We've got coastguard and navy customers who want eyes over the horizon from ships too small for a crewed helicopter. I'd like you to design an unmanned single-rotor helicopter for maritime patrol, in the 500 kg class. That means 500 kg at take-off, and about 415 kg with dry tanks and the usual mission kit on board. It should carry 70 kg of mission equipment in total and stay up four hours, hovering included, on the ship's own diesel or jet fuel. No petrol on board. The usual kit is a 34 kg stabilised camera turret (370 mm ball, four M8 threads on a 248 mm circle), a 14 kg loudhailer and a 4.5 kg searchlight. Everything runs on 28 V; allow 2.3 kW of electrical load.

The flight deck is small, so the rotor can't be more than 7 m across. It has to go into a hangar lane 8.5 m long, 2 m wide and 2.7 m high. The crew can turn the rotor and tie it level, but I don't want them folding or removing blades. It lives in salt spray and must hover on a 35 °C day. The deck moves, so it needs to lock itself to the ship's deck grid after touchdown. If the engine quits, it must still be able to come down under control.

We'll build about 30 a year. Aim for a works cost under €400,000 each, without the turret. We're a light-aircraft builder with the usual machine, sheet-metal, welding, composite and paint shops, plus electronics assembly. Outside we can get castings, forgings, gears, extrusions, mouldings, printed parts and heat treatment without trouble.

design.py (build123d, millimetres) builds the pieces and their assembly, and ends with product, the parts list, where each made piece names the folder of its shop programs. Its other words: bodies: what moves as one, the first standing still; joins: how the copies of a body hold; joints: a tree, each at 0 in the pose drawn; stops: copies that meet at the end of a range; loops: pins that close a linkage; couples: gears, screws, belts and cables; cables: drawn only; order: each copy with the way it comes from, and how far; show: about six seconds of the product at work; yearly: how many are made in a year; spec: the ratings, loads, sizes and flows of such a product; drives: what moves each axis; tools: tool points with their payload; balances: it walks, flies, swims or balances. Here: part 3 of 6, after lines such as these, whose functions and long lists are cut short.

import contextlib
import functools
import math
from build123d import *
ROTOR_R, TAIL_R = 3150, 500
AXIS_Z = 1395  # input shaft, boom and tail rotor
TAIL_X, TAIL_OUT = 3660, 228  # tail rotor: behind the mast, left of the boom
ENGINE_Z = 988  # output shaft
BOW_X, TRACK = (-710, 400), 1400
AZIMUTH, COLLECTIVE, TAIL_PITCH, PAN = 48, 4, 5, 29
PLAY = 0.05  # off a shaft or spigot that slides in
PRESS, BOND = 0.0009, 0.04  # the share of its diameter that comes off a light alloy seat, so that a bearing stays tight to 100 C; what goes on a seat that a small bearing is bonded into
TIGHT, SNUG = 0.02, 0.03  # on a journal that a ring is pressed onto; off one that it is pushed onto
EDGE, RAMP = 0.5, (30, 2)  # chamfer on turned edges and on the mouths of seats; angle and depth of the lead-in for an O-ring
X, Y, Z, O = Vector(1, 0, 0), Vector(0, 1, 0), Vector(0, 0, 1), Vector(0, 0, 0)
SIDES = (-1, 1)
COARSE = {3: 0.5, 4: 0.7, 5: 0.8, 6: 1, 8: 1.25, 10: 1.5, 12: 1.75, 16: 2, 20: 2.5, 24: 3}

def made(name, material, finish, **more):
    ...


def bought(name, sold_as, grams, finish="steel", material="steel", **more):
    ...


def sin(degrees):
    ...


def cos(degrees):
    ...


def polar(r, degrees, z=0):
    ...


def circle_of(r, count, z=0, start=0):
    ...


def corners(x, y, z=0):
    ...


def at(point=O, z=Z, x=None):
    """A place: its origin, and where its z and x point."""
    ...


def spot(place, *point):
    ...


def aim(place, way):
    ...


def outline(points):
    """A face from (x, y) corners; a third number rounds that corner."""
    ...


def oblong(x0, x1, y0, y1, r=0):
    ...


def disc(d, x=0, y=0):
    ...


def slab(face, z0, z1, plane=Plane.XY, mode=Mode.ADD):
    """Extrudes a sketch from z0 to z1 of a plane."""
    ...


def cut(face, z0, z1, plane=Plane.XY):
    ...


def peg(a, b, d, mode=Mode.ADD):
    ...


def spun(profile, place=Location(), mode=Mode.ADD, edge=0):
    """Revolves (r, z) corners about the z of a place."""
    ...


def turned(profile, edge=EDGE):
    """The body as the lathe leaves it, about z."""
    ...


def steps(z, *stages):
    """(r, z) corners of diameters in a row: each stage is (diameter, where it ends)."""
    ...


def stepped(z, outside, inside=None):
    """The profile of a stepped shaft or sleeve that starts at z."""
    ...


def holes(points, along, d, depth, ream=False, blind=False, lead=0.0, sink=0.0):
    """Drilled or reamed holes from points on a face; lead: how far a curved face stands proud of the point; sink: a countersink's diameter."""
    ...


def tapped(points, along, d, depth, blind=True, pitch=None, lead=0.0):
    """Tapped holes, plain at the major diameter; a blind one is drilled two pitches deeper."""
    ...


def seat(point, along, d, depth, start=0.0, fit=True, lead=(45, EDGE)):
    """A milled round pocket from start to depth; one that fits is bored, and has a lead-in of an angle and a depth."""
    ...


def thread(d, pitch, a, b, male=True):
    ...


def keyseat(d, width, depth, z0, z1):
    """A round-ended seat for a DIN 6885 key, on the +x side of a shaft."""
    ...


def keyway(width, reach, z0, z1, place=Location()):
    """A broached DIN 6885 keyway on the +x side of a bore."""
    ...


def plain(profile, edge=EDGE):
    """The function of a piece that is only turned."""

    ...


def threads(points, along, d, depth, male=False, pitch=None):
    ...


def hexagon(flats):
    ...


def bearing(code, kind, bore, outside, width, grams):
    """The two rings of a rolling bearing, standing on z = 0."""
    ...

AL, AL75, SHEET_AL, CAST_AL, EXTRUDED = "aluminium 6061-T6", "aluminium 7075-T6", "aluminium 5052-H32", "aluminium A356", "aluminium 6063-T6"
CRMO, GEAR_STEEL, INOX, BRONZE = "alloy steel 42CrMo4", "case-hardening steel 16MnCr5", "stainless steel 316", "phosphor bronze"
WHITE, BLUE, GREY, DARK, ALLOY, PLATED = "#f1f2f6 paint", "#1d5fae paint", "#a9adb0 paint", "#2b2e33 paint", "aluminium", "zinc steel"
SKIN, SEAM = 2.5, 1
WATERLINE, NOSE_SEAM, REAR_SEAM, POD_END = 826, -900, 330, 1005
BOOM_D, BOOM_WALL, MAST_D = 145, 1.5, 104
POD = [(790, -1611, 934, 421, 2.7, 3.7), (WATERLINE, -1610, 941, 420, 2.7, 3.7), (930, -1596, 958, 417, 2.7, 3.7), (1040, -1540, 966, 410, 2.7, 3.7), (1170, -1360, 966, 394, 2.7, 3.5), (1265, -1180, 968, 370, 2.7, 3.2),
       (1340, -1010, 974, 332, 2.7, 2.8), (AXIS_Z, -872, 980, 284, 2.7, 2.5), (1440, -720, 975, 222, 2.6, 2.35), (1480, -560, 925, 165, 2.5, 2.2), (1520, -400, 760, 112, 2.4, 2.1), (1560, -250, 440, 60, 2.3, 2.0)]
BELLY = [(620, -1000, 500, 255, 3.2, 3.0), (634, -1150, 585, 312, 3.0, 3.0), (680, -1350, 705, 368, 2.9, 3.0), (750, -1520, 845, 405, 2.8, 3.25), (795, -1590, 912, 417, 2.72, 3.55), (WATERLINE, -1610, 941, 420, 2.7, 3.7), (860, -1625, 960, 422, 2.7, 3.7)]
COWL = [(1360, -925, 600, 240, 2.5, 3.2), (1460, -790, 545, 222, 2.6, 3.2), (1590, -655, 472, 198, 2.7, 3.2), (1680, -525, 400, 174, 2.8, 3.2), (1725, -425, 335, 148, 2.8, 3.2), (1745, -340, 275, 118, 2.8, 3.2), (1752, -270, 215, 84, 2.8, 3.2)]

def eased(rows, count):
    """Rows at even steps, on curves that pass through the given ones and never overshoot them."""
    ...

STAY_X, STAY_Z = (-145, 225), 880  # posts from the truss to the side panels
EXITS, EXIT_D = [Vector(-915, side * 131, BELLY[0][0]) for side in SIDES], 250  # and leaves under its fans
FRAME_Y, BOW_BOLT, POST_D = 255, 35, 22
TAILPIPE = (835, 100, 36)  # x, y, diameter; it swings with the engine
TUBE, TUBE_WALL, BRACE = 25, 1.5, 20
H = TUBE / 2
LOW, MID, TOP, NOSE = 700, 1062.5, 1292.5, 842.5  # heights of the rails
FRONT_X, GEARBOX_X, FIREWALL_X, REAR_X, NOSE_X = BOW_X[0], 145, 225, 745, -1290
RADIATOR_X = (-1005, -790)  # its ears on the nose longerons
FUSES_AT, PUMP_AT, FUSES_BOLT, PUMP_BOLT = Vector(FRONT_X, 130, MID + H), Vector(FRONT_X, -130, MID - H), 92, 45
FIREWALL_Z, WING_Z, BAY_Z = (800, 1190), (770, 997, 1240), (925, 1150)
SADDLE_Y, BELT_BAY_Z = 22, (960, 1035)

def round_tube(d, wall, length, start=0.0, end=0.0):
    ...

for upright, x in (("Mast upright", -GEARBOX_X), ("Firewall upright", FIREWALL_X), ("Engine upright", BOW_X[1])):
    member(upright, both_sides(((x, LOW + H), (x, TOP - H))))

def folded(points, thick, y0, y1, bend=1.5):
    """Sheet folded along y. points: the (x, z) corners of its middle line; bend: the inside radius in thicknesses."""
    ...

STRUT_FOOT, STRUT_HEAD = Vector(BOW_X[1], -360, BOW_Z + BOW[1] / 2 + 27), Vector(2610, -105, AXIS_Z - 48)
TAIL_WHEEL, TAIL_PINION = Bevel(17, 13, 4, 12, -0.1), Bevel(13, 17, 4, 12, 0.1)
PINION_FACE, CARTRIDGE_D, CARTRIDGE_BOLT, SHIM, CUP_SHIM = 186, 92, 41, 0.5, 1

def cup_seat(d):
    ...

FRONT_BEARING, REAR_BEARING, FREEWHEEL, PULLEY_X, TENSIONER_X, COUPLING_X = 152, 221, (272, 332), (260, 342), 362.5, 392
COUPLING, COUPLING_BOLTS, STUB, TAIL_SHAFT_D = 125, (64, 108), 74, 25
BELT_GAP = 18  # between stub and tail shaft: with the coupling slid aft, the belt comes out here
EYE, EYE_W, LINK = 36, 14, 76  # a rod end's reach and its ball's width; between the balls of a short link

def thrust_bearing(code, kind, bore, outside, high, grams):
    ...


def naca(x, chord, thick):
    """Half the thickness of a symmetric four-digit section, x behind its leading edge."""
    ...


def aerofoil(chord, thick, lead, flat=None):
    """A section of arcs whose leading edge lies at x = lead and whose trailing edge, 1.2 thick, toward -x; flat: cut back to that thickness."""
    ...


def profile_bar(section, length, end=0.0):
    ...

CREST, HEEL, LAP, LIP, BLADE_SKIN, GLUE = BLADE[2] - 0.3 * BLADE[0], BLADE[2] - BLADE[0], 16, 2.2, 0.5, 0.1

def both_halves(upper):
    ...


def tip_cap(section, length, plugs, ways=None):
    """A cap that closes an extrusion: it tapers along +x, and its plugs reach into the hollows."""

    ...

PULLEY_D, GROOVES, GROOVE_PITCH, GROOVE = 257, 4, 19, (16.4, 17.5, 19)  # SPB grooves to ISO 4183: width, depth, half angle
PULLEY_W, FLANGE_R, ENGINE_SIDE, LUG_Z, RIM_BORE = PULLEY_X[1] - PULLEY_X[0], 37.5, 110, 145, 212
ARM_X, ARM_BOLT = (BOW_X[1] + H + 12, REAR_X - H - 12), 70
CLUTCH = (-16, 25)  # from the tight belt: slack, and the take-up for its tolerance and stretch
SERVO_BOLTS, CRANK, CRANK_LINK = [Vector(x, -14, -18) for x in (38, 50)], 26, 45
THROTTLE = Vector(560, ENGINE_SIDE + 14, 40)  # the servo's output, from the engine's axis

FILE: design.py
# The sprags lock the two rings while the engine drives; in autorotation the input shaft overruns the pulley
FREEWHEEL_UNIT = "sprag freewheel with ball bearings 40 x 80 x 60, 970 N m, a keyway in each ring"


@bought("Freewheel inner", FREEWHEEL_UNIT, 550)
def make_freewheel_inner():
    with BuildPart() as ring:
        spun(stepped(0, [(56, 60)], [(40, 60)]), edge=1)
        cut(oblong(0, 23.3, -6.02, 6.02), 0, 60)
    return ring.part


@bought("Freewheel outer", FREEWHEEL_UNIT, 900)
def make_freewheel_outer():
    with BuildPart() as ring:
        spun(stepped(0, [(80, 60)], [(56.1, 60)]), edge=1)
        cut(oblong(-5, 5, 5, 55, 5), 37, 41, Plane.YZ)
    return ring.part


@bought("Drive belt", "banded V-belt 4 x XPB 1600", 1400, "black rubber", "rubber CR")
def make_drive_belt():
    """About the upper pulley's axis; it hangs along -x."""
    width, depth, lean = GROOVE
    r, drop, foot = PULLEY_D / 2, AXIS_Z - ENGINE_Z, width / 2 - 12 * math.tan(math.radians(lean))
    middles = [PULLEY_W / 2 + GROOVE_PITCH * (k - (GROOVES - 1) / 2) for k in range(GROOVES)]
    ribs = [p for z in middles for p in ((r + 0.5, z - width / 2), (r, z - width / 2), (r - 12, z - foot), (r - 12, z + foot), (r, z + width / 2), (r + 0.5, z + width / 2))]
    section = Plane.XZ * outline([*ribs, (r + 3, ribs[-1][1]), (r + 3, ribs[0][1])])
    with BuildPart() as belt:
        for place in (Rot(0, 0, -90), Pos(-drop, 0, 0) * Rot(0, 0, 90)):
            revolve(place * section, Axis(place.position, Z), 180)
            extrude(place * section, amount=drop, dir=aim(place, -Y))
    return belt.part


ENGINE = "heavy-fuel piston engine 80 kW, liquid-cooled, turbocharged, output 2500 rpm 300 N m, with starter motor, 28 V 2.5 kW generator, control unit and crank encoder"
ENGINE_PADS = [Vector(x, ENGINE_SIDE, side * ARM_BOLT) for x in ARM_X for side in SIDES]
SILENCER_PADS = [Vector(760, side * 88, -35) for side in SIDES]
SERVO_ON_ENGINE = at(THROTTLE, Z, -X)
SERVO_PADS = [spot(SERVO_ON_ENGINE, p.X, 14, p.Z) for p in SERVO_BOLTS]


@bought("Engine", ENGINE, 92000, "#8b9096 paint", "aluminium", threads=threads(ENGINE_PADS, -Y, 10, 22) + threads(SERVO_PADS, -Y, 4, 10) + threads(SILENCER_PADS, -X, 8, 18))
def make_engine():
    """About the output shaft's axis, x from the mast."""
    nose = PULLEY_X[1] + 12
    with BuildPart() as engine:
        slab(outline([(-70, 78, 69), (-95, -175, 80), (95, -175, 80), (70, 78, 69)]), nose, 412, Plane.YZ)  # reduction gear
        slab(oblong(-16, 16, 60, LUG_Z + 15, 12) - disc(10.2, 0, LUG_Z), TENSIONER_X - 7, TENSIONER_X + 7, Plane.YZ)
        slab(oblong(-ENGINE_SIDE, ENGINE_SIDE, -165, 95, 12), 410, 760, Plane.YZ)  # block
        slab(oblong(435, 720, -92, 92, 30), -228, -160)  # sump
        slab(oblong(418, 752, -92, 92, 16), 90, 180)  # head
        slab(oblong(-70, 70, 150, 226, 30), 428, 742, Plane.YZ)  # cam cover
        peg((470, 25, 220), (470, 25, 240), 44)
        slab(oblong(-70, 70, -150, 200, 60), 755, 776, Plane.YZ)  # timing cover
        peg((440, 108, 150), (735, 108, 150), 56)  # inlet manifold
        for x in (485, 585, 685):
            peg((x, -85, 125), (x, -135, 125), 38)  # exhaust runners
        peg((462, -132, 125), (708, -132, 125), 44)
        peg((640, -150, 120), (640, -150, 60), 42)
        for x0, x1, d in ((610, 670, 96), (570, 610, 44), (520, 570, 104), (490, 520, 50), (670, 705, 50)):  # turbocharger
            peg((x0, -152, 30), (x1, -152, 30), d)
        peg((425, -148, -95), (570, -148, -95), 112)  # generator
        peg((450, 138, -128), (620, 138, -128), 72)  # starter
        peg((692, -152, 30), (692, -152, -128), 40)  # downpipe
        peg((692, -152, -105), (740, -152, -105), 34)
        peg((622, -100, -125), (622, -195, -125), 76)  # oil filter
        lever = THROTTLE + X * CRANK_LINK
        peg(lever - Z * 105, lever, 38)  # injection pump
        peg(lever - Z * 20, lever, 10.06, Mode.SUBTRACT)
        peg(X * nose, X * 404, 45.06, Mode.SUBTRACT)
        for p in ENGINE_PADS:
            peg(p, p - Y * 22, 10, Mode.SUBTRACT)
        for p in SERVO_PADS:
            peg(p, p - Y * 10, 4, Mode.SUBTRACT)
        for p in SILENCER_PADS:
            peg(p, p - X * 18, 8, Mode.SUBTRACT)
    return engine.part


@bought("Engine output shaft", ENGINE, 1900, threads=threads(circle_of(FLANGE_R, 6), Z, 10, 11))
def make_engine_output_shaft():
    with BuildPart() as shaft:
        spun(stepped(-8, [(50 - PLAY, 0), (98, 11), (45, 62)]), edge=EDGE)
        for p in circle_of(FLANGE_R, 6):
            peg(p, p + Z * 11, 10, Mode.SUBTRACT)
    return shaft.part


@bought("Throttle lever", ENGINE, 60, threads=threads([(0, -CRANK, 10)], -Z, 5, 7))
def make_throttle_lever():
    with BuildPart() as lever:
        peg(Z * -20, Z * 4, 10)
        slab(oblong(-7, 7, -CRANK - 7, 7, 7) - disc(5, 0, -CRANK), 3, 10)
    return lever.part


@made("Cradle arm", AL75, ALLOY)
def make_cradle_arm():
    """About the engine's pivot; the engine lies toward -x."""
    foot, ear = ENGINE_SIDE - FRAME_Y, ARM_BOLT + 14
    with BuildPart() as arm:
        slab(outline([(foot, -ear), (foot + 16, -ear, 4), (foot + 16, -52, 6), (22, -20, 18), (22, 20, 18), (foot + 16, 52, 6), (foot + 16, ear, 4), (foot, ear)]), -10, 10)
        cut(outline([(foot + 22, -32, 10), (-30, -11, 10), (-30, 11, 10), (foot + 22, 32, 10)]), -10, 10)
        holes([Z * 10], -Z, 25, 20, ream=True)
        holes([(foot + 16, side * ARM_BOLT, 0) for side in SIDES], -X, 10.5, 16)
    return arm.part


BUSH = "rubber pivot bush with plain bearing 10 x 25 x 24"
bought("Engine bush", BUSH, 25, "black rubber")(plain(stepped(-10, [(25, 10)], [(15.06, 10)])))
bought("Engine bush sleeve", BUSH, 18)(plain(stepped(-12, [(15, 12)], [(10.1, 12)])))
TENSIONER_TOP, TENSIONER_BOLT, RAM_FLOOR, RETAINER_SCREWS = 62, 30, 25, circle_of(42, 4)
TENSIONER = "belt tensioner linear actuator 28 V 60 W, self-locking worm and lead screw, 5000 N, stroke 41, with limit switches and potentiometer"


@made("Tensioner head", AL75, ALLOY)
def make_tensioner_head():
    """On the input shaft; the tensioner hangs toward -y."""
    with BuildPart() as head:
        slab(outline([(-48, -TENSIONER_TOP, 5), (48, -TENSIONER_TOP, 5), (48, 48, 48), (-48, 48, 48)]), -11.5, 8.5)
        seat(Z * 8.5, -Z, 72, 17)
        seat(Z * 8.5, -Z, 64, 20, start=17, fit=False)
        tapped([(side * TENSIONER_BOLT, -TENSIONER_TOP, -1.5) for side in SIDES], Y, 8, 18)
        tapped([p + Z * 8.5 for p in RETAINER_SCREWS], -Z, 4, 10)
    return head.part


@made("Bearing retainer", INOX, "stainless steel")
def make_bearing_retainer():
    with BuildPart() as ring:
        slab(disc(96) - disc(65), 0, 1.5)
        holes(RETAINER_SCREWS, Z, 4.5, 1.5)
    return ring.part


@bought("Tensioner case", TENSIONER, 2100, DARK, "aluminium")
def make_tensioner_case():
    down = at((0, -TENSIONER_TOP, 0), -Y, X)
    with BuildPart() as case:
        slab(oblong(-42, 42, -14, 14, 6) - [disc(8.5, side * TENSIONER_BOLT, -1.5) for side in SIDES], 0, 10, Plane(down))
        spun(stepped(10, [(36, 130)]), down)
        slab(oblong(-24, 30, -168, -122, 8), -16, 32)
        peg((30, -145, 8), (135, -145, 8), 44)
        cut(disc(20.1), RAM_FLOOR, 130, Plane(down))
    return case.part


@bought("Tensioner ram", TENSIONER, 450, "chrome")
def make_tensioner_ram():
    """About its pin; it rises along +y."""
    with BuildPart() as ram:
        slab(oblong(-13, 13, -13, 30, 9) - disc(10.1), -14, 14)
        cut(oblong(-14, 14, -14, 20), -7.1, 7.1)
        peg(Y * 28, Y * (AXIS_Z - ENGINE_Z - LUG_Z - TENSIONER_TOP - RAM_FLOOR + CLUTCH[0]), 20)
    return ram.part


SERVO = "rotary servo actuator 28 V 45 W, duplex brushless motor, gearbox and encoder, 16 N m"


@bought("Servo case", SERVO, 560, DARK, "aluminium")
def make_servo_case():
    with BuildPart() as case:
        slab(oblong(-14, 56, -14, 14, 3), -56, 0)
        peg(Z * -12, O, 10.06, Mode.SUBTRACT)
        for p in SERVO_BOLTS:
            peg(p, p + Y * 28, 4.3, Mode.SUBTRACT)
        peg((56, 0, -40), (66, 0, -40), 12)
    return case.part


@bought("Servo output", SERVO, 18, threads=threads([(x, 0, 5) for x in (-7, 7)], -Z, 3, 4.5))
def make_servo_output():
    with BuildPart() as hub:
        spun(stepped(-12, [(10, 0.5), (21, 5)]))
        for x in (-7, 7):
            peg((x, 0, 0.5), (x, 0, 5), 3, Mode.SUBTRACT)
            peg((0, x, 5), (0, x, 9.5), 3.97)  # drive pin
    return hub.part


@made("Servo crank", INOX, "stainless steel")
def make_servo_crank():
    """Its pin lies toward -y."""
    with BuildPart() as crank:
        slab(outline([(-13, 12, 9), (-6, -CRANK - 6, 5.5), (6, -CRANK - 6, 5.5), (13, 12, 9)]), 5, 10)
        holes([(x, 0, 10) for x in (-7, 7)], -Z, 3.2, 5)
        holes([(0, -7, 10)], -Z, 4, 5, ream=True)
        holes([(0, 7, 10)], -Z, 4.2, 5)
        tapped([(0, -CRANK, 10)], -Z, 5, 5, blind=False)
    return crank.part


@made("Crank rod", BRONZE, "bronze")
def make_crank_rod():
    with BuildPart() as rod:
        slab(oblong(-7, CRANK_LINK + 7, -7, 7, 7), 0, 5)
        holes([(x, 0, 5) for x in (0, CRANK_LINK)], -Z, 6, 5, ream=True)
    return rod.part


@bought("Shoulder screw", "shoulder screw 6 x 5.5, M5, thread lock", 5, threads=threads([O], -Z, 5, 5, male=True))
def make_shoulder_screw():
    with BuildPart() as pin:
        spun(stepped(-5, [(5, 0), (5.96, 5.5), (10, 9.2)]), edge=0.3)
        cut(hexagon(3), 6.5, 9.2)
    return pin.part


# ---------------------------------------------------------------- cooling and exhaust
# The radiator lies flat in the nose, in cool air, and balances the tail. Its fans draw 0.95 cubic metres a second against 400 Pa;
# on a day of 35 C that takes 49 kW from coolant at 105 C, where a hover at 500 kg gives it 45
CORE_X, CORE_Y, CORE_Z, RADIATOR_Y, EAR_T = (-1135, -745), 260, (757, 822), 290, 4
FANS, FAN_D = [Vector(sum(CORE_X) / 2, side * 144, 680) for side in SIDES], 278  # the lower ends of their rings
COOLANT_PORTS = [Vector(CORE_X[1], y, 790) for y in (308, 355)]
OIL_PORTS, FAN_PLUGS = [Vector(CORE_X[1] + 15, y, 790) for y in (-150, -215)], [Vector(CORE_X[1] - 35, y, CORE_Z[1] + 5) for y in (91, 117)]
RADIATOR = "two-pass radiator, core 390 x 520 x 65, with gear oil core, header tank, thermostat, shroud and two brushless fans 28 V 500 W, filled"


@bought("Radiator", RADIATOR, 14500, DARK, "aluminium")
def make_radiator():
    low, ring = CORE_Z[0] - 30, FAN_D / 2
    with BuildPart() as radiator:
        slab(oblong(*CORE_X, -RADIATOR_Y, RADIATOR_Y, 12), *CORE_Z)
        slab(oblong(*CORE_X, -RADIATOR_Y, RADIATOR_Y, 60), low, CORE_Z[0])  # shroud
        cut(oblong(CORE_X[0] + 3, CORE_X[1] - 3, -CORE_Y, CORE_Y), CORE_Z[1] - 2, CORE_Z[1])
        for side, fan in zip(SIDES, FANS):
            cut(disc(FAN_D - 6, fan.X, fan.Y), low, CORE_Z[0])
            slab(disc(FAN_D, fan.X, fan.Y) - disc(FAN_D - 6, fan.X, fan.Y), fan.Z, low)
            slab(disc(110, fan.X, fan.Y), fan.Z, CORE_Z[0])  # motor
            for a in range(0, 360, 60):
                slab(Pos(fan.X, fan.Y) * Rot(0, 0, a) * oblong(45, ring - 7, -18, 18), fan.Z + 20, fan.Z + 24)
            for x in RADIATOR_X:
                slab(oblong(x - 15, x + 15, CORE_Z[1] - 10, NOSE + 11, 6) - disc(6.6, x, NOSE), *sorted(side * (FRAME_Y + H + t) for t in (0, EAR_T)), Plane.XZ)
        for p, back in zip(COOLANT_PORTS, (50, 120)):
            peg(p, p - X * (back + 14), 26)
            peg(p - X * back, (p.X - back, CORE_Y + 10, p.Z), 24)
        for p in OIL_PORTS:
            peg(p, p - X * 20, 12)
        for p in FAN_PLUGS:
            peg(p, p - Z * 10, 18)
    return radiator.part


DUCT_LEAN = (EXITS[1] - FANS[1]).cross(Z).length


@made("Fan duct", "PA12", "white plastic")
def make_fan_duct():
    """From a fan's ring down through the belly, leaning toward +x; its bars keep fingers out."""
    top, foot, floor = FAN_D + 0.3, EXIT_D - 8, EXITS[0].Z - FANS[0].Z - 1
    with BuildPart() as duct:
        for wall, mode in ((2, Mode.ADD), (0, Mode.SUBTRACT)):
            loft([Pos(x, 0, z) * disc(d + 2 * wall) for x, z, d in ((0, 15, top), (0, -2, top), (DUCT_LEAN, floor + 27, foot), (DUCT_LEAN, floor, foot))], ruled=True, mode=mode)
        for y in range(-108, 109, 12):
            reach = math.sqrt((foot / 2 + 1) ** 2 - y * y)
            slab(oblong(DUCT_LEAN - reach, DUCT_LEAN + reach, y - 0.75, y + 0.75), floor, floor + 8)
        slab(oblong(DUCT_LEAN - 1, DUCT_LEAN + 1, -foot / 2 - 1, foot / 2 + 1), floor, floor + 8)
    return duct.part


PUMP_INLET, PUMP_OUTLET, PUMP_PLUG = Vector(30, -70, -35), Vector(30, -20, -80), Vector(30, 70, -35)


@bought("Gear oil pump", "gear pump 28 V 40 W, 5 l/min, with filter, relief valve, pressure and temperature sensors", 1500, DARK, "aluminium", threads=threads([Y * side * PUMP_BOLT for side in SIDES], -Z, 6, 12))
def make_gear_oil_pump():
    with BuildPart() as pump:
        slab(oblong(-25, 45, -70, 0, 12), -60, 60, Plane.XZ)
        for p, way in ((PUMP_INLET, Y), (PUMP_OUTLET, Z), (PUMP_PLUG, -Y)):
            peg(p, p + way * 12, 14)
        peg((0, 25, -65), (0, 25, -130), 46)  # filter
        for side in SIDES:
            peg(Y * side * PUMP_BOLT, (0, side * PUMP_BOLT, -12), 6, Mode.SUBTRACT)
    return pump.part


BAY_Y, SHIELD_T = FRAME_Y - H - 3, 0.4
BAY_FAN_BOLTS, SILENCER = [Vector(822, 0, z) for z in (1015, 1175)], Vector(TAILPIPE[0], 0, -105)  # the silencer from the engine's axis


@made("Fan plate", SHEET_AL, ALLOY)
def make_fan_plate():
    with BuildPart() as plate:
        slab(outline([(REAR_X - H + 1, 905, 8), (760, 905, 8), (840, 1000, 10), (840, 1195, 10), (REAR_X - H + 1, 1195, 10)]) - oblong(765, 805, 1000, 1165, 16), 0, 3)
        holes([(REAR_X, z, 3) for z in BAY_Z] + [(p.X, p.Z, 3) for p in BAY_FAN_BOLTS], -Z, 6.6, 3)
    return plate.part


@bought("Bay fans", "shroud with two fans 28 V 40 W", 1900, DARK, "aluminium", threads=[t for side in SIDES for t in threads([p + Y * side * BAY_Y for p in BAY_FAN_BOLTS], Y * -side, 6, 14)])
def make_bay_fans():
    """They draw 0.25 cubic metres a second through the engine bay, and blow it out through the holes in the rear panels."""
    with BuildPart() as fans:
        slab(outline([(842, -222), (910, -222), (953, -120, 200), (953, 120, 200), (910, 222), (842, 222)]), 985, 1210)
        cut(oblong(-220, 220, 987, 1208), 846, 960, Plane.YZ)
        for side in SIDES:
            for p in BAY_FAN_BOLTS:
                slab(oblong(p.X - 10, 846, p.Z - 10, p.Z + 10, 4), *sorted((side * 220, side * BAY_Y)), Plane.XZ)
                peg(p - Y * side * BAY_Y, p - Y * side * (BAY_Y - 14), 6, Mode.SUBTRACT)
            slab(disc(210, side * 108, 1098), 842, 885, Plane.YZ)
            cut(disc(200, side * 108, 1098) - disc(80, side * 108, 1098), 842, 885, Plane.YZ)
            for a in range(0, 360, 60):
                slab(Pos(side * 108, 1098) * Rot(0, 0, a) * oblong(35, 102, -12, 12), 862, 866, Plane.YZ)
    return fans.part


@made("Heat shield", "stainless steel 304", "stainless steel")
def make_heat_shield():
    """It stands between the turbocharger and the left rear panel."""
    with BuildPart() as shield:
        slab(oblong(BOW_X[1] - H, REAR_X + H, BAY_Z[0] - 60, BAY_Z[1] + 40, 10), 0, SHIELD_T)
        holes([(x, z, 0) for x in (BOW_X[1], REAR_X) for z in BAY_Z], Z, 7, SHIELD_T)
    return shield.part


@bought("Silencer", "stainless silencer 110 x 400, lagged, with brackets, inlet clamp and a double-walled tailpipe", 3800, "stainless steel", "stainless steel")
def make_silencer():
    """The engine carries it, so that no pipe flexes as the clutch works."""
    with BuildPart() as can:
        spun([(0, -205), (12, -205), (55, -195), (55, 195), (12, 205), (0, 205)], at(O, Y))
        spun(stepped(40, [(TAILPIPE[2], 185)], [(TAILPIPE[2] - 3, 185)]), at(Y * TAILPIPE[1], -Z))
        spun(stepped(40, [(40, 118)], [(34.2, 118)]), at(Y * -152, -X))
        for p in (pad - SILENCER for pad in SILENCER_PADS):
            slab(oblong(p.Y - 15, p.Y + 15, 0, p.Z + 14) - disc(9, p.Y, p.Z), p.X, p.X + 4, Plane.YZ)
            for y in (p.Y - 15, p.Y + 12):
                slab(outline([(p.X, 0), (-20, 0), (-20, 50), (p.X, p.Z + 14)]), y, y + 3, Plane.XZ)
    return can.part


# ---------------------------------------------------------------- tank, 110 litres
TANK, TANK_X, TANK_R, TANK_WALL, STRAP_Y = (820, 450, 324), -210, 45, 4, 90
TANK_PORTS = [Vector(-350, 0, TANK[2] / 2), Vector(270, -150, TANK[2] / 2)]  # filler, pumps


def tank_body(inset=0.0):
    with BuildPart() as body:
        Box(*(size - 2 * inset for size in TANK))
        fillet(body.edges(), TANK_R - inset)
    return body.part


@made("Fuel tank", "HDPE", "white plastic")
def make_fuel_tank():
    with BuildPart() as tank:
        add(tank_body())
        add(tank_body(TANK_WALL), mode=Mode.SUBTRACT)
        holes(TANK_PORTS, -Z, 50, TANK_WALL + 1)
    return tank.part


bought("Tank neck", "tank inlet 38 with rubber grommet and vent valve", 120, "black plastic", "rubber NBR")(plain(stepped(-12, [(51, -TANK_WALL - 0.5), (50, 0), (62, 4), (38, 12)], [(32, 12)])))
bought("Fuel pump module", "in-tank module with two fuel pumps 28 V 60 W, filter, level sensor and rubber grommet", 1500, "black plastic", "PA6")(plain(stepped(-305, [(46, -12), (51, -TANK_WALL - 0.5), (50, 0), (60, 4), (30, 11)])))


@bought("Tank strap", "webbing strap 30 with ratchet buckle", 260, "black fabric", "fabric")
def make_tank_strap():
    x, z = TANK[0] / 2, TANK[2] / 2
    loop = lambda t: outline([(-x - t, z + t, TANK_R + t), (-x - t, -z - 6 - t, 20 + t), (-480 - TANK_X - H, -z - TUBE - t), (60 - TANK_X + H, -z - TUBE - t), (x + t, -z - 6 - t, 20 + t), (x + t, z + t, TANK_R + t)])
    with BuildPart() as strap:
        slab(loop(1.5) - loop(0), -15, 15, Plane.XZ)
        slab(oblong(-x - 22, -x - 1, -20, 70, 4), -22, 22, Plane.XZ)
    return strap.part


# The firewall shuts the whole section: a web inside the truss, and two wings out to the skin. Its butt seams and grommets are filled with fireproof sealant
FIREWALL_WEB, FIREWALL_TOP, WING_T = FIREWALL_X + H, TOP + H, 0.4
LOOM_HOLES = [(-205, 1240), (205, 1240), (195, 1100), (205, 760), (190, 1045)]
LEAD_HOLE = (300, 930)  # in the right wing, for the starter's and the generator's leads
SPLICE_BOLTS, SPLICES = corners(115, 12), [Pos(0, FIREWALL_TOP), Pos(0, 1590) * Rot(0, 0, 90)]
SPLICE_HOLES = [spot(place, *p) for place in SPLICES for p in SPLICE_BOLTS]


@made("Firewall", "stainless steel 304", "stainless steel")
def make_firewall():
    """x across the aircraft, y up, z aft."""
    side = FRAME_Y - H - 0.4
    with BuildPart() as wall:
        folded([(-side, -30), (-side, 0), (side, 0), (side, -30)], 0.8, LOW + H + 0.5, FIREWALL_TOP)
        holes([(x, y, 0.4) for x, y in LOOM_HOLES], -Z, 32, 0.8)
        holes([p + Z * 0.4 for p in SPLICE_HOLES if p.Y < FIREWALL_TOP], -Z, 5.5, 0.8)
        for s in SIDES:
            holes([(s * (side + 0.4), y, FIREWALL_X - FIREWALL_WEB) for y in (*FIREWALL_Z, STAY_Z)], X * -s, 7, 0.8)
    return wall.part


def half_section(inset):
    """Half of the shell's section at the firewall, so far inside its outer face."""

    def flank(rows):
        points = [Vector(half * (1 - (FIREWALL_WEB / tail) ** behind) ** (1 / behind), z) for z, _, tail, half, _, behind in rows]
        return [p + Z.cross(points[min(k + 1, len(points) - 1)] - points[max(k - 1, 0)]).normalized() * inset for k, p in enumerate(points)]

    shoulder = POD[8]  # where the cowl rises out of the pod
    low = flank([row for row in eased(BELLY, 20) if row[0] < WATERLINE - 10] + [row for row in eased(POD, 24) if WATERLINE + 10 < row[0] < shoulder[0] - 10] + [shoulder])
    high = flank([row for row in eased(COWL, 30) if row[0] > shoulder[0] + 5 and row[2] > FIREWALL_WEB + 10])
    ends = [Vector(SEAM / 2, p.Y) for p in (high[-1], low[0])]
    lines = [Edge.make_line(a, b) for a, b in ((low[-1], high[0]), (high[-1], ends[0]), ends, (ends[1], low[0]))]
    return Face(Wire([Edge.make_spline(low), Edge.make_spline(high), *lines]))


WING_GAP = SKIN + 7


def wing(ways):
    """x outward from the centre line, y up. It slides in from the side, round the truss and the pinion cartridge."""

    def make():
        inner, outer = FRAME_Y - H + 0.5, FRAME_Y + H + 0.5
        with BuildPart() as sheet:
            slab(half_section(WING_GAP), 0, WING_T)
            cut(oblong(0, inner, LOW, TOP), 0, WING_T)
            for z, half in ((LOW, H + 0.5), (TOP, H + 0.5), *((z, 19) for z in BELT_BAY_Z)):  # longerons and braces
                cut(oblong(0, outer, z - half, z + half), 0, WING_T)
            cut(disc(CARTRIDGE_D + 1, 0, AXIS_Z), 0, WING_T)
            holes([(FRAME_Y, z, 0) for z in WING_Z], Z, 6.6, WING_T)
            holes([p for p in SPLICE_HOLES if p.X > 0 and p.Y > FIREWALL_TOP], Z, 5.5, WING_T)
            for y, z, d in ways:
                holes([(y, z, 0)], Z, d, WING_T)
        return sheet.part

    return make


made("Firewall wing left", "stainless steel 304", "stainless steel")(wing([]))
made("Firewall wing right", "stainless steel 304", "stainless steel")(wing([(*LEAD_HOLE, 32)] + [(p.Y, p.Z, 40) for p in COOLANT_PORTS]))


@bought("Firewall seal", "fire-resistant silicone edge seal 13 x 4, 1.5 m", 90, "#8a3324 rubber", "silicone")
def make_firewall_seal():
    with BuildPart() as seal:
        slab(half_section(SKIN + 1) - half_section(SKIN + 14), WING_T / 2 - 2, WING_T / 2 + 2)
        cut(half_section(WING_GAP), 0, WING_T)
    return seal.part


@made("Firewall splice", "stainless steel 304", "stainless steel")
def make_firewall_splice():
    with BuildPart() as strip:
        slab(oblong(-128, 128, -22, 22, 5), 0, 0.8)
        holes(SPLICE_BOLTS, Z, 5.5, 0.8)
    return strip.part


for name, d in (("Loom grommet", 32), ("Hose grommet", 40)):
    bought(name, f"fire-resistant grommet {d}", 9, "black rubber", "silicone")(plain(stepped(-3, [(d + 2, -0.4), (d, 0.4), (d + 6, 3)], [(d - 8, 3)])))


# ================================================================ boom
BOOM_X = (525, TAIL_X - 66)
BOOM_R, BORE_R = BOOM_D / 2, BOOM_D / 2 - BOOM_WALL
HANGER_X, PLUG_END = (620, 1220, 1900, 2680, 3400), 135  # the first hanger carries only the conduits
CONDUIT_D, CONDUIT_R, CONDUIT_X = 16, 52, (530, 3450)
FIN_X, FIN_BOLTS, FOOT_T, FOOT_LEAN = 3370, (HANGER_X[-1], TAIL_X - 125), 3, 16
FOOT_SCREWS = [polar(1, a + side * FOOT_LEAN) for a in (0, 180) for side in SIDES]  # four round the boom, into a hanger or the end plug
HANGER_PLAY, HONED = 1.2, 142.6  # the hangers pass down the drawn tube; its end is honed for the plug
CLAMP_X, CLAMP_W, PEDESTAL, EAR, EAR_BOLT = (1740, 2020, STRUT_HEAD.X, 2900, 3250), 40, AXIS_Z - TOP - H, -STRUT_HEAD.Y - 9, 88
BAND_W, BAND_BOLT = 20, 84  # the light clamps that carry only antennas
PLUG_BOLTS = circle_of(1, 4, start=45)
BOOM_SCREWS = [(x, Y * p.X + Z * p.Y) for x in HANGER_X[:-1] for p in FOOT_SCREWS] + [(TAIL_X - 100, Y * p.X + Z * p.Y) for p in PLUG_BOLTS]
WAY_AHEAD, FOOT_REACH = 58, {}
BOOM_WAYS = [(x - WAY_AHEAD, Z * side) for x in CLAMP_X for side in SIDES]  # for the antennas' leads


@made("Tail boom", AL, BLUE)
def make_tail_boom():
    with BuildPart() as boom:
        round_tube(BOOM_D, BOOM_WALL, BOOM_X[1] - BOOM_X[0])
        cut(disc(HONED), TAIL_X - PLUG_END - 3 - BOOM_X[0], BOOM_X[1] - BOOM_X[0], Plane.YZ)
        for d, spots in ((5.5, BOOM_SCREWS + [(x, Z * p.X + Y * p.Y) for x in FIN_BOLTS for p in FOOT_SCREWS]), (9, BOOM_WAYS)):
            for x, out in spots:
                holes([X * (x - BOOM_X[0]) + out * BOOM_R], -out, d, 3)
    return boom.part

bought("Boom grommet", "grommet 9 for 1.5 wall", 1, "black rubber", "rubber EPDM")(plain(stepped(-3, [(10.5, -BOOM_WALL - 0.2), (9, 0), (13, 1.5)], [(5, 1.5)]), 0))


def clamp(ear, kind, light=False):
    """Half a boom clamp about z, its pedestal toward +y."""

    def make():
        wall, wide, reach, bolt, d, pad = (2.5, BAND_W, BAND_BOLT + 5, BAND_BOLT, 4, 11) if light else (4.5, CLAMP_W, EAR, EAR_BOLT, 6, 34 if kind == "root" else 16)
        ring = BOOM_R + wall
        face = ((disc(2 * ring) & oblong(-reach, reach, 1, 100)) + oblong(-reach, reach, 1, ear) + oblong(-pad, pad, 1, PEDESTAL)).faces()[0]
        face = face.fillet_2d(5.5 if light else 6.5, [v for v in face.vertices() if abs(math.hypot(v.X, v.Y) - ring) < 1e-3])
        with BuildPart() as half:
            slab(face - disc(BOOM_D), -wide / 2, wide / 2)
            ears = [(side * bolt, 1, 0) for side in SIDES]
            if kind == "cap":
                holes(ears, Y, 4.5 if light else 6.6, ear - 1)
            else:
                tapped(ears, Y, d, min(ear - 1, 16), blind=ear > 20)
            tapped([(x, PEDESTAL, 0) for x in ((-SADDLE_Y, SADDLE_Y) if kind == "root" else (0,))], -Y, 8, 14 if kind == "root" else 11)
            for side in SIDES * (kind == "strut"):
                tapped([(side * EAR, AXIS_Z - STRUT_HEAD.Z, 0)], X * -side, 8, 20)
        return half.part

    return make


made("Clamp cap", AL, BLUE)(clamp(13, "cap"))
made("Band cap", AL, BLUE)(clamp(7, "cap", True))
made("Clamp saddle", AL, BLUE)(clamp(10, "saddle", True))
made("Root saddle", AL, BLUE)(clamp(17, "root"))
made("Strut saddle", AL, BLUE)(clamp(60, "strut"))
STRUT_D, STRUT_WALL = 32, 2.5
STRUT_END = (28, 68)  # from the ball to the end plug, and to the tube
STRUT_LENGTH = (STRUT_HEAD - STRUT_FOOT).length - 2 * STRUT_END[1]


@made("Boom strut", AL, WHITE)
def make_boom_strut():
    with BuildPart() as strut:
        round_tube(STRUT_D, STRUT_WALL, STRUT_LENGTH)
    return strut.part


@made("Strut end", AL, WHITE)
def make_strut_end():
    (a, b), spigot = STRUT_END, STRUT_D / 2 - STRUT_WALL - 0.15
    with BuildPart() as end:
        turned([(0, a), (7.5, a), (STRUT_D / 2, b - 4), (STRUT_D / 2, b), (spigot, b), (spigot, b + 40), (0, b + 40)])
        tapped([Z * a], Z, 8, 20)
    return end.part


def antenna(name, sold_as, grams, finish, profile, plate=None, stud=9):
    """It stands by an M8 stud."""
    FOOT_REACH[name] = plate[0] / 2 if plate and plate[2] < 5 else profile[0][0]

    @bought(name, sold_as, grams, finish, "PC", threads=threads([O], -Z, 8, stud, male=True))
    def make_antenna():
        with BuildPart() as body:
            spun([(0, -stud), (4, -stud, 0.6), (4, 0), *profile])
            if plate:
                slab(oblong(-plate[0] / 2, plate[0] / 2, -plate[1] / 2, plate[1] / 2, 10), *plate[2:])
        return body.part


antenna("Satellite antenna", "GNSS antenna 90, 5 V", 190, "white plastic", [(22, 0), (22, 14), (45, 16), (45, 22), (34, 31), (16, 36), (0, 37)])
antenna("Altimeter antenna", "radio altimeter antenna 110 x 80", 220, DARK, [(20, 0), (20, 34), (0, 34)], (110, 80, 32, 44))
antenna("Altimeter", "radio altimeter 120 x 80, 12 V 6 W", 480, BLUE, [(30, 0), (34, 60), (0, 60)], (120, 80, 58, 78))
antenna("Compass", "magnetic compass 80 x 60, 5 V", 90, BLUE, [(18, 0), (18, 4), (0, 4)], (80, 60, 2, 10))
antenna("Beacon", "anti-collision beacon 28 V 12 W", 210, DARK, [(24, 0), (24, 22), (0, 22)], (80, 60, 20, 42))
antenna("Link antenna", "C-band data link antenna 70", 420, DARK, [(16, 0), (16, 30), (35, 36), (35, 142), (30, 148), (0, 148)])
antenna("Stub antenna", "UHF antenna 60", 130, DARK, [(18, 0), (18, 40), (30, 46), (30, 58), (0, 58)])
antenna("Belly antenna", "UHF command antenna 40 x 140", 160, DARK, [(14, 0), (14, 10), (7, 16), (7, 70), (20, 80), (20, 134), (14, 140), (0, 140)], stud=58)
antenna("Position light", "LED position light 28 V 4 W, red or green by its lead", 60, "white plastic", [(10, 0), (10, 9), (7, 16), (0, 19)], (56, 24, 0, 6), stud=15)
BOOM_FITTINGS = [("Satellite antenna", "Altimeter antenna"), ("Compass", "Altimeter"), ("Beacon", None), ("Stub antenna", "Link antenna"), ("Satellite antenna", "Altimeter antenna")]  # above, below

# ---------------------------------------------------------------- tail drive
TAIL_COUPLING = 82  # from the tail gears' apex
TAIL_SHAFT_X = (COUPLING_X + STUB + BELT_GAP, TAIL_X - TAIL_COUPLING - STUB - BELT_GAP)


@bought("Flexible coupling", "flexible disc coupling 64, bores 25, 120 N m", 520)
def make_flexible_coupling():
    with BuildPart() as coupling:
        spun(stepped(0, [(31, 4), (34, 74), (64, 98), (34, COUPLING)], [(TAIL_SHAFT_D + 0.02, COUPLING)]), edge=EDGE)
        for z in COUPLING_BOLTS:
            peg((0, -20, z), (0, 20, z), 6.02, Mode.SUBTRACT)
    return coupling.part


@made("Tail shaft", AL75, GREY)
def make_tail_shaft():
    """Of light alloy, so that it grows with the boom."""
    length, bolt = TAIL_SHAFT_X[1] - TAIL_SHAFT_X[0], COUPLING_BOLTS[1] - STUB - BELT_GAP
    with BuildPart() as shaft:
        round_tube(TAIL_SHAFT_D, 2.5, length)
        holes([(x, TAIL_SHAFT_D / 2, 0) for x in (bolt, length - bolt)], -Y, 6, TAIL_SHAFT_D, ream=True)
    return shaft.part


@made("Shaft hanger", AL, ALLOY)
def make_shaft_hanger():
    r = BORE_R - HANGER_PLAY / 2
    with BuildPart() as hanger:
        turned(stepped(-7, [(56, -5), (2 * r, 5)], [(42, -4.5), (47 + BOND, 5)]))
        holes(circle_of(48, 4, 5, 45), -Z, 36, 10)
        holes(circle_of(CONDUIT_R, 4, 5), -Z, CONDUIT_D + 0.25, 10)
        for p in FOOT_SCREWS:
            tapped([p * r], -p, 5, 10)
    return hanger.part


bought("Shaft liner", "rubber bearing liner 25 x 30 x 9 with two collars and a bell mouth", 5, "black rubber", "rubber NBR")(plain([(12.35, -7), (16.5, -7), (16.5, -4.5), (15, -4.5), (15, 4.5), (17, 4.5), (17, 10), (15, 10), (12.35, 5)], 0))


@made("Boom conduit", AL, ALLOY)
def make_boom_conduit():
    """Two of these keep the leads off the shaft, and space and clock the hangers, so that the whole drive is built on the bench and slid into the boom."""
    with BuildPart() as tube:
        round_tube(CONDUIT_D, 0.8, CONDUIT_X[1] - CONDUIT_X[0])
        holes([(x - WAY_AHEAD - 2 - CONDUIT_X[0], 0, CONDUIT_D / 2) for x in CLAMP_X], -Z, 11, 5)
    return tube.part


# ================================================================ tail gearbox: x aft, y up, z out to the left
# It is packed with grease, between sealed bearings and covers set in sealant
TAIL_CASE, TAIL_BORE, TAIL_NOSE, TAIL_BOLT_R, PLUG_BOLT_R = (44, -46, 40), 62, 76, 38, 45
TAIL_NECK, TAIL_SERVO, PLUG_FLOOR, PLUG_RING = 93, Vector(-4, -73, 72), 67, (58, 125)
FORK_PIVOT, FORK_STEM, RING_FLAT, BRACKET_T = -51, 6, 27, 15  # the pitch fork: its pivot under the shaft, half widths of its stem and its ring
SERVO_ON_TAIL = at(TAIL_SERVO, X, -Z)
BRACKET_HOLES = [spot(SERVO_ON_TAIL, p.X, 14 + BRACKET_T, p.Z) for p in SERVO_BOLTS] + [Vector(0, -TAIL_CASE[0], -12)]


@made("Tail gear case", AL75, DARK)
def make_tail_gear_case():
    half, back, front = TAIL_CASE
    with BuildPart() as case:
        slab(outline([(-half, -half), (half, -half, 30), (half, half, 30), (-half, half)]), back, front)
        seat(Z * front, -Z, TAIL_BORE, front - back)
        seat(X * -half, X, TAIL_NOSE, 30)
        tapped(circle_of(TAIL_BOLT_R, 4, front, 45), -Z, 5, 9)
        tapped(circle_of(TAIL_BOLT_R, 4, back, 45), Z, 5, 9)
        tapped([(-half, p.X * PLUG_BOLT_R, p.Y * PLUG_BOLT_R) for p in PLUG_BOLTS], X, 6, 9)
        tapped(BRACKET_HOLES, Y, 4, 8.5)
    return case.part


@made("Boom end plug", AL, DARK)
def make_boom_end_plug():
    """z forward from the gears' apex; it carries the input gear."""
    half, flange = TAIL_CASE[0], TAIL_X - BOOM_X[1]
    with BuildPart() as end:
        turned(stepped(36, [(TAIL_NOSE - PLAY, half), (104, flange - 4), (BOOM_D, flange), (HONED - 0.1, PLUG_END)], [(47 + BOND, 48), (41, TAIL_COUPLING - 12), (47 + BOND, TAIL_COUPLING), (126, PLUG_END)]))
        cut(disc(PLUG_RING[1]) - disc(PLUG_RING[0]), PLUG_FLOOR, TAIL_COUPLING)
        holes([p * PLUG_BOLT_R + Z * PLUG_FLOOR for p in PLUG_BOLTS], -Z, 6.6, PLUG_FLOOR - half)
        holes([(0, -57.5, PLUG_FLOOR)], -Z, 8, PLUG_FLOOR - flange + 4)
        for p, z in [(p, 100) for p in PLUG_BOLTS] + [(Vector(p.Y, p.X), TAIL_X - FIN_BOLTS[1]) for p in FOOT_SCREWS]:
            tapped([p * (HONED - 0.1) / 2 + Z * z], -p, 5, 10, blind=False)
    return end.part


@made("Tail input gear", GEAR_STEEL, "steel")
def make_tail_input_gear():
    rim, end = TAIL_WHEEL.rim(), TAIL_COUPLING + STUB
    with BuildPart() as gear:
        turned([(0, rim[0][1]), *rim, *steps(rim[3][1], (31, 36), (25 + TIGHT, TAIL_COUPLING - 1), (TAIL_SHAFT_D - PLAY, end)), (0, end)])
        holes([(0, TAIL_SHAFT_D / 2, TAIL_COUPLING + COUPLING_BOLTS[0])], -Y, 6, TAIL_SHAFT_D, ream=True)
        TAIL_WHEEL.cut_teeth()
    return gear.part


@made("Tail output gear", GEAR_STEEL, "steel")
def make_tail_output_gear():
    rim, back = TAIL_PINION.rim(), -TAIL_CASE[1]
    with BuildPart() as gear:
        turned([(8, rim[0][1]), *rim, (rim[3][0], back - 4), (13, back - 4), (13, back), (8, back)])
        keyway(5, 10.3, rim[0][1] - 6, back)
        TAIL_PINION.cut_teeth()
    return gear.part


@made("Tail case cover", AL75, DARK)
def make_tail_case_cover():
    """z from the apex toward the right."""
    back = -TAIL_CASE[1]
    with BuildPart() as cover:
        turned([(16, back - 3), (TAIL_BORE / 2 - PLAY / 2, back - 3), (TAIL_BORE / 2 - PLAY / 2, back), (43.5, back), (43.5, back + 5), (24, back + 5), (21, back + 14), (0, back + 14), (0, back + 11), (13.5, back + 11), (13.5, back + 9), (16, back + 9)])
        holes(circle_of(TAIL_BOLT_R, 4, back + 5, 45), -Z, 5.5, 5)
    return cover.part


bearing("6002", None, 15, 32, 9, 30)


@made("Tail case neck", AL75, DARK)
def make_tail_case_neck():
    front = TAIL_CASE[2]
    with BuildPart() as neck:
        turned(stepped(front - 3, [(TAIL_BORE - PLAY, front), (87, front + 6), (49, TAIL_NECK)], [(43, TAIL_NECK - 15), (42, TAIL_NECK - 3), (36, TAIL_NECK)]))
        holes(circle_of(TAIL_BOLT_R, 4, front + 6, 45), -Z, 5.5, 6)
    return neck.part


# The hub teeters on a bolt through the shaft. The pitch arms' balls lie 31 degrees off that bolt, so that a blade that flaps sheds pitch
TAIL_ARM, TAIL_BALL, TAIL_HUB, TAIL_TEETER = 40, 24, (22.3, 11.2, 19), 8  # the hub's half sizes along the bolt, the shaft and the blades
SPIDER = TAIL_OUT - LINK - round(TAIL_ARM * sin(TAIL_PITCH), 2)
RING = TAIL_SERVO.Z + CRANK_LINK
GEAR_TOE, GEAR_KEY, SLIDER_KEY = TAIL_PINION.rim()[0][1], -44, 118


@made("Tail rotor shaft", CRMO, "steel")
def make_tail_rotor_shaft():
    back, end = TAIL_CASE[1], TAIL_OUT + 24
    with BuildPart() as shaft:
        turned(stepped(back - 9, [(15, back + 1), (16 - SNUG, -GEAR_TOE), (24, TAIL_NECK - 15), (20, TAIL_NECK - 2), (20 - PLAY, end)]))
        keyseat(16, 5, 3, GEAR_KEY, GEAR_KEY + 14)
        keyseat(20, 6, 3.5, SLIDER_KEY, SLIDER_KEY + 36)
        tapped([Z * end], -Z, 8, 23)
        holes([(0, 10, TAIL_OUT)], -Y, 8, 20, ream=True)
    return shaft.part


@bought("Teeter bolt", "shoulder screw ISO 7379 8 x 45, M6", 24, threads=threads([Z * -45], -Z, 6, 11, male=True))
def make_teeter_bolt():
    with BuildPart() as pin:
        spun(stepped(-56, [(6, -45), (8 - SNUG, 0), (13, 5.5)]), edge=0.3)
        cut(hexagon(4), 2.5, 5.5)
    return pin.part


@made("Pitch slider", BRONZE, "bronze")
def make_pitch_slider():
    """About its link pins."""
    near, flat = RING - SPIDER - 3.5, TAIL_BALL - EYE_W / 2
    with BuildPart() as slider:
        turned(stepped(near - 4, [(30, near - 1.6), (28.6, near), (30, near + 7), (33, -5.5), (98, 5.5)], [(20, 5.5)]))
        for side in SIDES:
            cut(oblong(*sorted((side * flat, side * 50)), -50, 50), -5.5, 5.5)
            tapped([(side * flat, -side * TAIL_ARM, 0)], X * -side, 6, 14)
        keyway(6.05, 12.8, near - 4, 5.5)
    return slider.part


@made("Pitch ring", AL75, DARK)
def make_pitch_ring():
    """The blades pull its bearing against the shoulder; a circlip closes the other side."""
    with BuildPart() as ring:
        turned(stepped(-9.2, [(56, 6)], [(42 + BOND, -5.35), (44.5, -3.5), (42 + BOND, 3.5), (38, 6)]))
        slab(oblong(-RING_FLAT, RING_FLAT, -30, 30), -10, 10, mode=Mode.INTERSECT)
        for side in SIDES:
            tapped([X * side * RING_FLAT], X * -side, 5, 7, blind=False)
    return ring.part


@made("Pitch fork", AL75, DARK)
def make_pitch_fork():
    """It pushes the ring on both sides of the shaft, and rocks on two links."""
    pin, arm = TAIL_SERVO.Y - CRANK, RING_FLAT + 5.2
    half = [(FORK_STEM, pin - 7, 2), (FORK_STEM, -37.5, 4.2), (arm, -37.5, 21), (arm, 7, 1), (arm - 5, 7, 1), (arm - 5, -29.5, 19)]
    with BuildPart() as fork:
        slab(outline(half + [(-x, y, r) for x, y, r in half[::-1]]), -6, 6)
        holes([X * arm], -X, 6, 2 * arm, ream=True)
        tapped([(FORK_STEM, y, 0) for y in (FORK_PIVOT, pin)], -X, 5, 2 * FORK_STEM, blind=False)
    return fork.part


@made("Fork bracket", AL75, DARK)
def make_fork_bracket():
    """Between gear case and servo; y runs out to the left, z down."""
    end = TAIL_SERVO.Z + 7
    with BuildPart() as bracket:
        slab(outline([(FORK_STEM, -19, 4), (FORK_STEM, end, 2), (-FORK_STEM, end, 2), (-FORK_STEM, 54, 12), (-30, 40, 6), (-30, 14, 6), (-FORK_STEM, -19, 4)]), 0, BRACKET_T)
        holes([(p.X, p.Z, BRACKET_T) for p in BRACKET_HOLES], -Z, 4.3, BRACKET_T)
        tapped([(FORK_STEM, TAIL_SERVO.Z, -FORK_PIVOT - TAIL_CASE[0])], -X, 5, 2 * FORK_STEM, blind=False)
    return bracket.part


# Along a tail spindle, from the shaft. A blade with its grip pulls with 13 kN at 3270 rpm; at full pitch both press the slider with 300 N
T_CAP, T_THRUST, T_OUTER, T_NUT, T_END, T_FORK, T_GRIP_END, T_BOLTS = (31, 46), (49, 59), 65.5, 80, 97, 103, 151, (119, 141)
T_GRIP, T_GRIP_BOLT, T_FLAT, T_NEEDLES, T_ROOM, T_SLOT = 22, 17, 9.6, (22, 28, 14), 35.5, 11.05
T_STOP = ((20 - PLAY) / 2 + TAIL_HUB[1] * sin(TAIL_TEETER)) / cos(TAIL_TEETER)
thrust_bearing("81104", "cylindrical roller thrust bearing", 20, 35, 10, 37)
bought("Bearing HK2214", "sealed drawn-cup needle bearing HK2214, 22 x 28 x 14", 16)(plain(stepped(0, [T_NEEDLES[1:]], [(T_NEEDLES[0] + SNUG, T_NEEDLES[2])]), 0.3))
# It backs the thrust bearing and is the outer needles' race; the nut clamps it against the spindle's shoulder
made("Tail spindle spacer", "bearing steel 100Cr6", "steel")(plain(stepped(T_THRUST[1], [(34, T_THRUST[1] + 5), (T_NEEDLES[0], T_NUT)], [(14, T_NUT)])))


@made("Tail hub", CRMO, PLATED)
def make_tail_hub():
    """Turned about its spindles, which lie along z; the shaft passes along y, and the ends of its slot are the teeter stops."""
    x, y, z = TAIL_HUB
    half = [(51, z), (T_NEEDLES[0], T_CAP[1]), (20 - SNUG, T_THRUST[1]), (14 - SNUG, T_NUT - 5), (9.4, T_NUT - 2), (12, T_END)]
    with BuildPart() as hub:
        right = steps(0, *half)[1:]
        turned([(0, -T_END), *[(r, -z) for r, z in right[::-1]], *right, (0, T_END)])
        slab(oblong(-x, x, -y, y), -T_END, T_END, mode=Mode.INTERSECT)
        cut(oblong(-T_SLOT, T_SLOT, -T_STOP, T_STOP, 4.2), -y, y, Plane.XZ)
        holes([X * x], -X, 10, 2 * x, ream=True)
        for side in SIDES:
            thread(12, COARSE[12], Z * side * T_END, Z * side * (T_NUT - 2))
    return hub.part


@made("Tail grip cap", AL75, ALLOY)
def make_tail_grip_cap():
    """z along the blade, x toward its leading edge: the pitch arm."""
    g = T_GRIP
    with BuildPart() as cap:
        slab(outline([(-g, -g, 4), (g, -g, 4), (g, -8, 6.5), (TAIL_ARM + 6, -6, 5), (TAIL_ARM + 6, 6, 5), (g, 8, 6.5), (g, g, 4), (-g, g, 4)]), *T_CAP)
        slab(disc(T_ROOM - 0.1), T_CAP[1], T_THRUST[0])
        seat(Z * T_CAP[0], Z, cup_seat(T_NEEDLES[1]), T_NEEDLES[2])
        seat(Z * T_CAP[0], Z, 23, T_THRUST[0] - T_CAP[0], start=T_NEEDLES[2], fit=False)
        holes(corners(T_GRIP_BOLT, T_GRIP_BOLT, T_CAP[0]), Z, 5.3, T_CAP[1] - T_CAP[0])
        tapped([(TAIL_ARM, 0, T_CAP[0])], Z, 6, T_CAP[1] - T_CAP[0], blind=False)
    return cap.part


@made("Tail grip", AL75, ALLOY)
def make_tail_grip():
    g, jaw = T_GRIP, T_FLAT / 2 + 0.05
    with BuildPart() as grip:
        slab(outline([(-g, T_CAP[1]), (g, T_CAP[1]), (g, T_NUT, 20), (11, T_GRIP_END, 8), (-11, T_GRIP_END, 8), (-g, T_NUT, 20)]), -g, g, Plane.XZ)
        cut(outline([(-jaw, T_FORK, 4.5), (jaw, T_FORK, 4.5), (jaw, T_GRIP_END + 20), (-jaw, T_GRIP_END + 20)]), -g, g, Plane.YZ)
        for side in SIDES:
            cut(outline([(side * 11, T_FORK + 6, 12), (side * (g + 1), T_OUTER), (side * (g + 1), T_GRIP_END + 20), (side * 11, T_GRIP_END + 20)][::side]), -g, g, Plane.YZ)
        seat(Z * T_CAP[1], Z, T_ROOM, T_OUTER - T_CAP[1])
        seat(Z * T_CAP[1], Z, cup_seat(T_NEEDLES[1]), T_OUTER + T_NEEDLES[2] - T_CAP[1], start=T_OUTER - T_CAP[1])
        seat(Z * T_CAP[1], Z, 23, T_END + 0.3 - T_CAP[1], start=T_OUTER + T_NEEDLES[2] - T_CAP[1], fit=False)
        tapped(corners(T_GRIP_BOLT, T_GRIP_BOLT, T_CAP[1]), Z, 5, 12)
        holes([(0, 11, z) for z in T_BOLTS], -Y, 6, 22, ream=True)
    return grip.part


# A tail blade is a solid nose with two thin skins, so that its weight lies on its pitch axis at 27% of the chord
TAIL_BLADE, TAIL_ROOT, TAIL_CAP, T_SKIN, T_LAP = (84, 10.1, 23), T_FORK + 5, 10, 0.4, 8
T_LENGTH, T_CREST, T_HEEL = TAIL_R - TAIL_CAP - TAIL_ROOT, -5, TAIL_BLADE[2] - TAIL_BLADE[0]


def tail_skin_line(y, under):
    """A point so far under the upper skin's face; the skins' last 8 lie flat on each other."""
    return y, T_FLAT / 2 - under - (T_FLAT / 2 - T_SKIN - GLUE / 2) * (T_CREST - y) / (T_CREST - T_HEEL - T_LAP)


def tail_channel(play=0.0):
    return both_halves([tail_skin_line(y, T_SKIN + GLUE + 1.2 + play) for y in (T_CREST - 1.5 - play, T_CREST - T_LAP - 1)])


@made("Tail blade", AL, GREY)
def make_tail_blade():
    nose = (aerofoil(*TAIL_BLADE, T_FLAT) & oblong(T_CREST, TAIL_BLADE[2] + 1, -T_FLAT, T_FLAT)).faces()[0]
    lips = both_halves([tail_skin_line(y, T_SKIN + GLUE) for y in (T_CREST + 1, T_CREST - T_LAP)])
    with BuildPart() as blade:
        profile_bar((nose + lips - tail_channel()).faces()[0], T_LENGTH)
        holes([(z - TAIL_ROOT, 0, T_FLAT / 2) for z in T_BOLTS], -Z, 6, T_FLAT, ream=True)
    return blade.part


@made("Tail blade skin", SHEET_AL, GREY)
def make_tail_blade_skin():
    """x toward the leading edge."""
    land = (T_SKIN + GLUE) / 2
    with BuildPart() as skin:
        folded([(T_HEEL, land), (T_HEEL + T_LAP, land), tail_skin_line(T_CREST - 0.2, T_SKIN / 2)], T_SKIN, -T_LENGTH, 0)
    return skin.part


def tail_drain():
    peg((0, -20, 0), (TAIL_CAP, -14, 0), 1.6, Mode.SUBTRACT)


made("Tail blade tip", "PA12", "#c0281e paint")(tip_cap(lambda: aerofoil(*TAIL_BLADE), TAIL_CAP, lambda: [tail_channel(0.2)], tail_drain))

# ================================================================ fins: from the root's leading edge, z outward
FIN_CHORD, FIN_WALL, FIN_GLUE, RIB, SPAR_AT = (220, 144), 1.3, 0.1, 4, 0.4
SPAR = {"Upper": (22, 1.2), "Lower": (16, 3.9)}  # diameter and wall; the upper one sets the tailplane's sway near 14 Hz, between once and twice a turn
FINS = {"Upper": (517, 345), "Lower": (392, 290)}  # height, sweep of the tip
TAILPLANE, TAILPLANE_SPAN, TAILPLANE_FLAT, TAILPLANE_LEAD, TAILPLANE_BOLTS = (170, 17, 0), 590, 14, 12, [Vector(x, side * 24) for x in (30, 84) for side in SIDES]
TAILPLANE_CELLS, SEAT_T = [(x0, x1, 1.6, TAILPLANE_FLAT) for x0, x1 in ((5, 37.5), (46.5, 91.5), (100.5, 146))], 2
GUARD_D = 7.94  # 5/16 inch


def fin_station(fin, z):
    """Leading edge and chord of the room inside a fin, at a height."""
    high, sweep = FINS[fin]
    return sweep * z / high, FIN_CHORD[0] + (FIN_CHORD[1] - FIN_CHORD[0]) * z / high


def fin_half(x, chord):
    return (naca(x, chord, 0.15 * chord) + 2.5 * x / chord) * (1 - (x / chord) ** 30) ** 0.5 if 0 < x < chord else 0


def fin_curve(fin, z, out=0.0, count=24):
    """The left half of a fin's section, ahead of its ridge and behind it: the room inside, or so far out from it."""
    lead, chord = fin_station(fin, z)
    line = [Vector(lead + x, -fin_half(x, chord), z) for x in (chord * (1 - cos(180 * k / count)) / 2 for k in range(count + 1))]
    ways = [-Y] + [(b - a).normalized() for a, b in zip(line, line[2:])] + [Y]
    line = [p + way.cross(Z) * out for p, way in zip(line, ways)]
    ridge = round(0.38 * count)
    crest = (line[ridge + 1] - line[ridge - 1]) / 2
    parts = ((line[: ridge + 1], [Y * line[1].Y, crest]), (line[ridge:], [crest, Y * -line[-2].Y]))
    return [Edge.make_spline(points, ends, parameters=list(range(len(points))), scale=False) for points, ends in parts]


def fin_body(fin, z0, z1, out=0.0):
    """The left half of the room inside a fin, or of the body so far out from it."""
    sections = []
    for ahead, behind in (fin_curve(fin, z, out) for z in (z0, z1)):
        back = [behind @ 1, *([] if out else [behind @ 1 + Vector(1.5, 16), ahead @ 0 + Vector(-1.5, 16)]), ahead @ 0]
        sections.append(Wire([ahead, behind, *(Edge.make_line(a, b) for a, b in zip(back, back[1:]))]))
    return Solid.make_loft(sections, ruled=True)
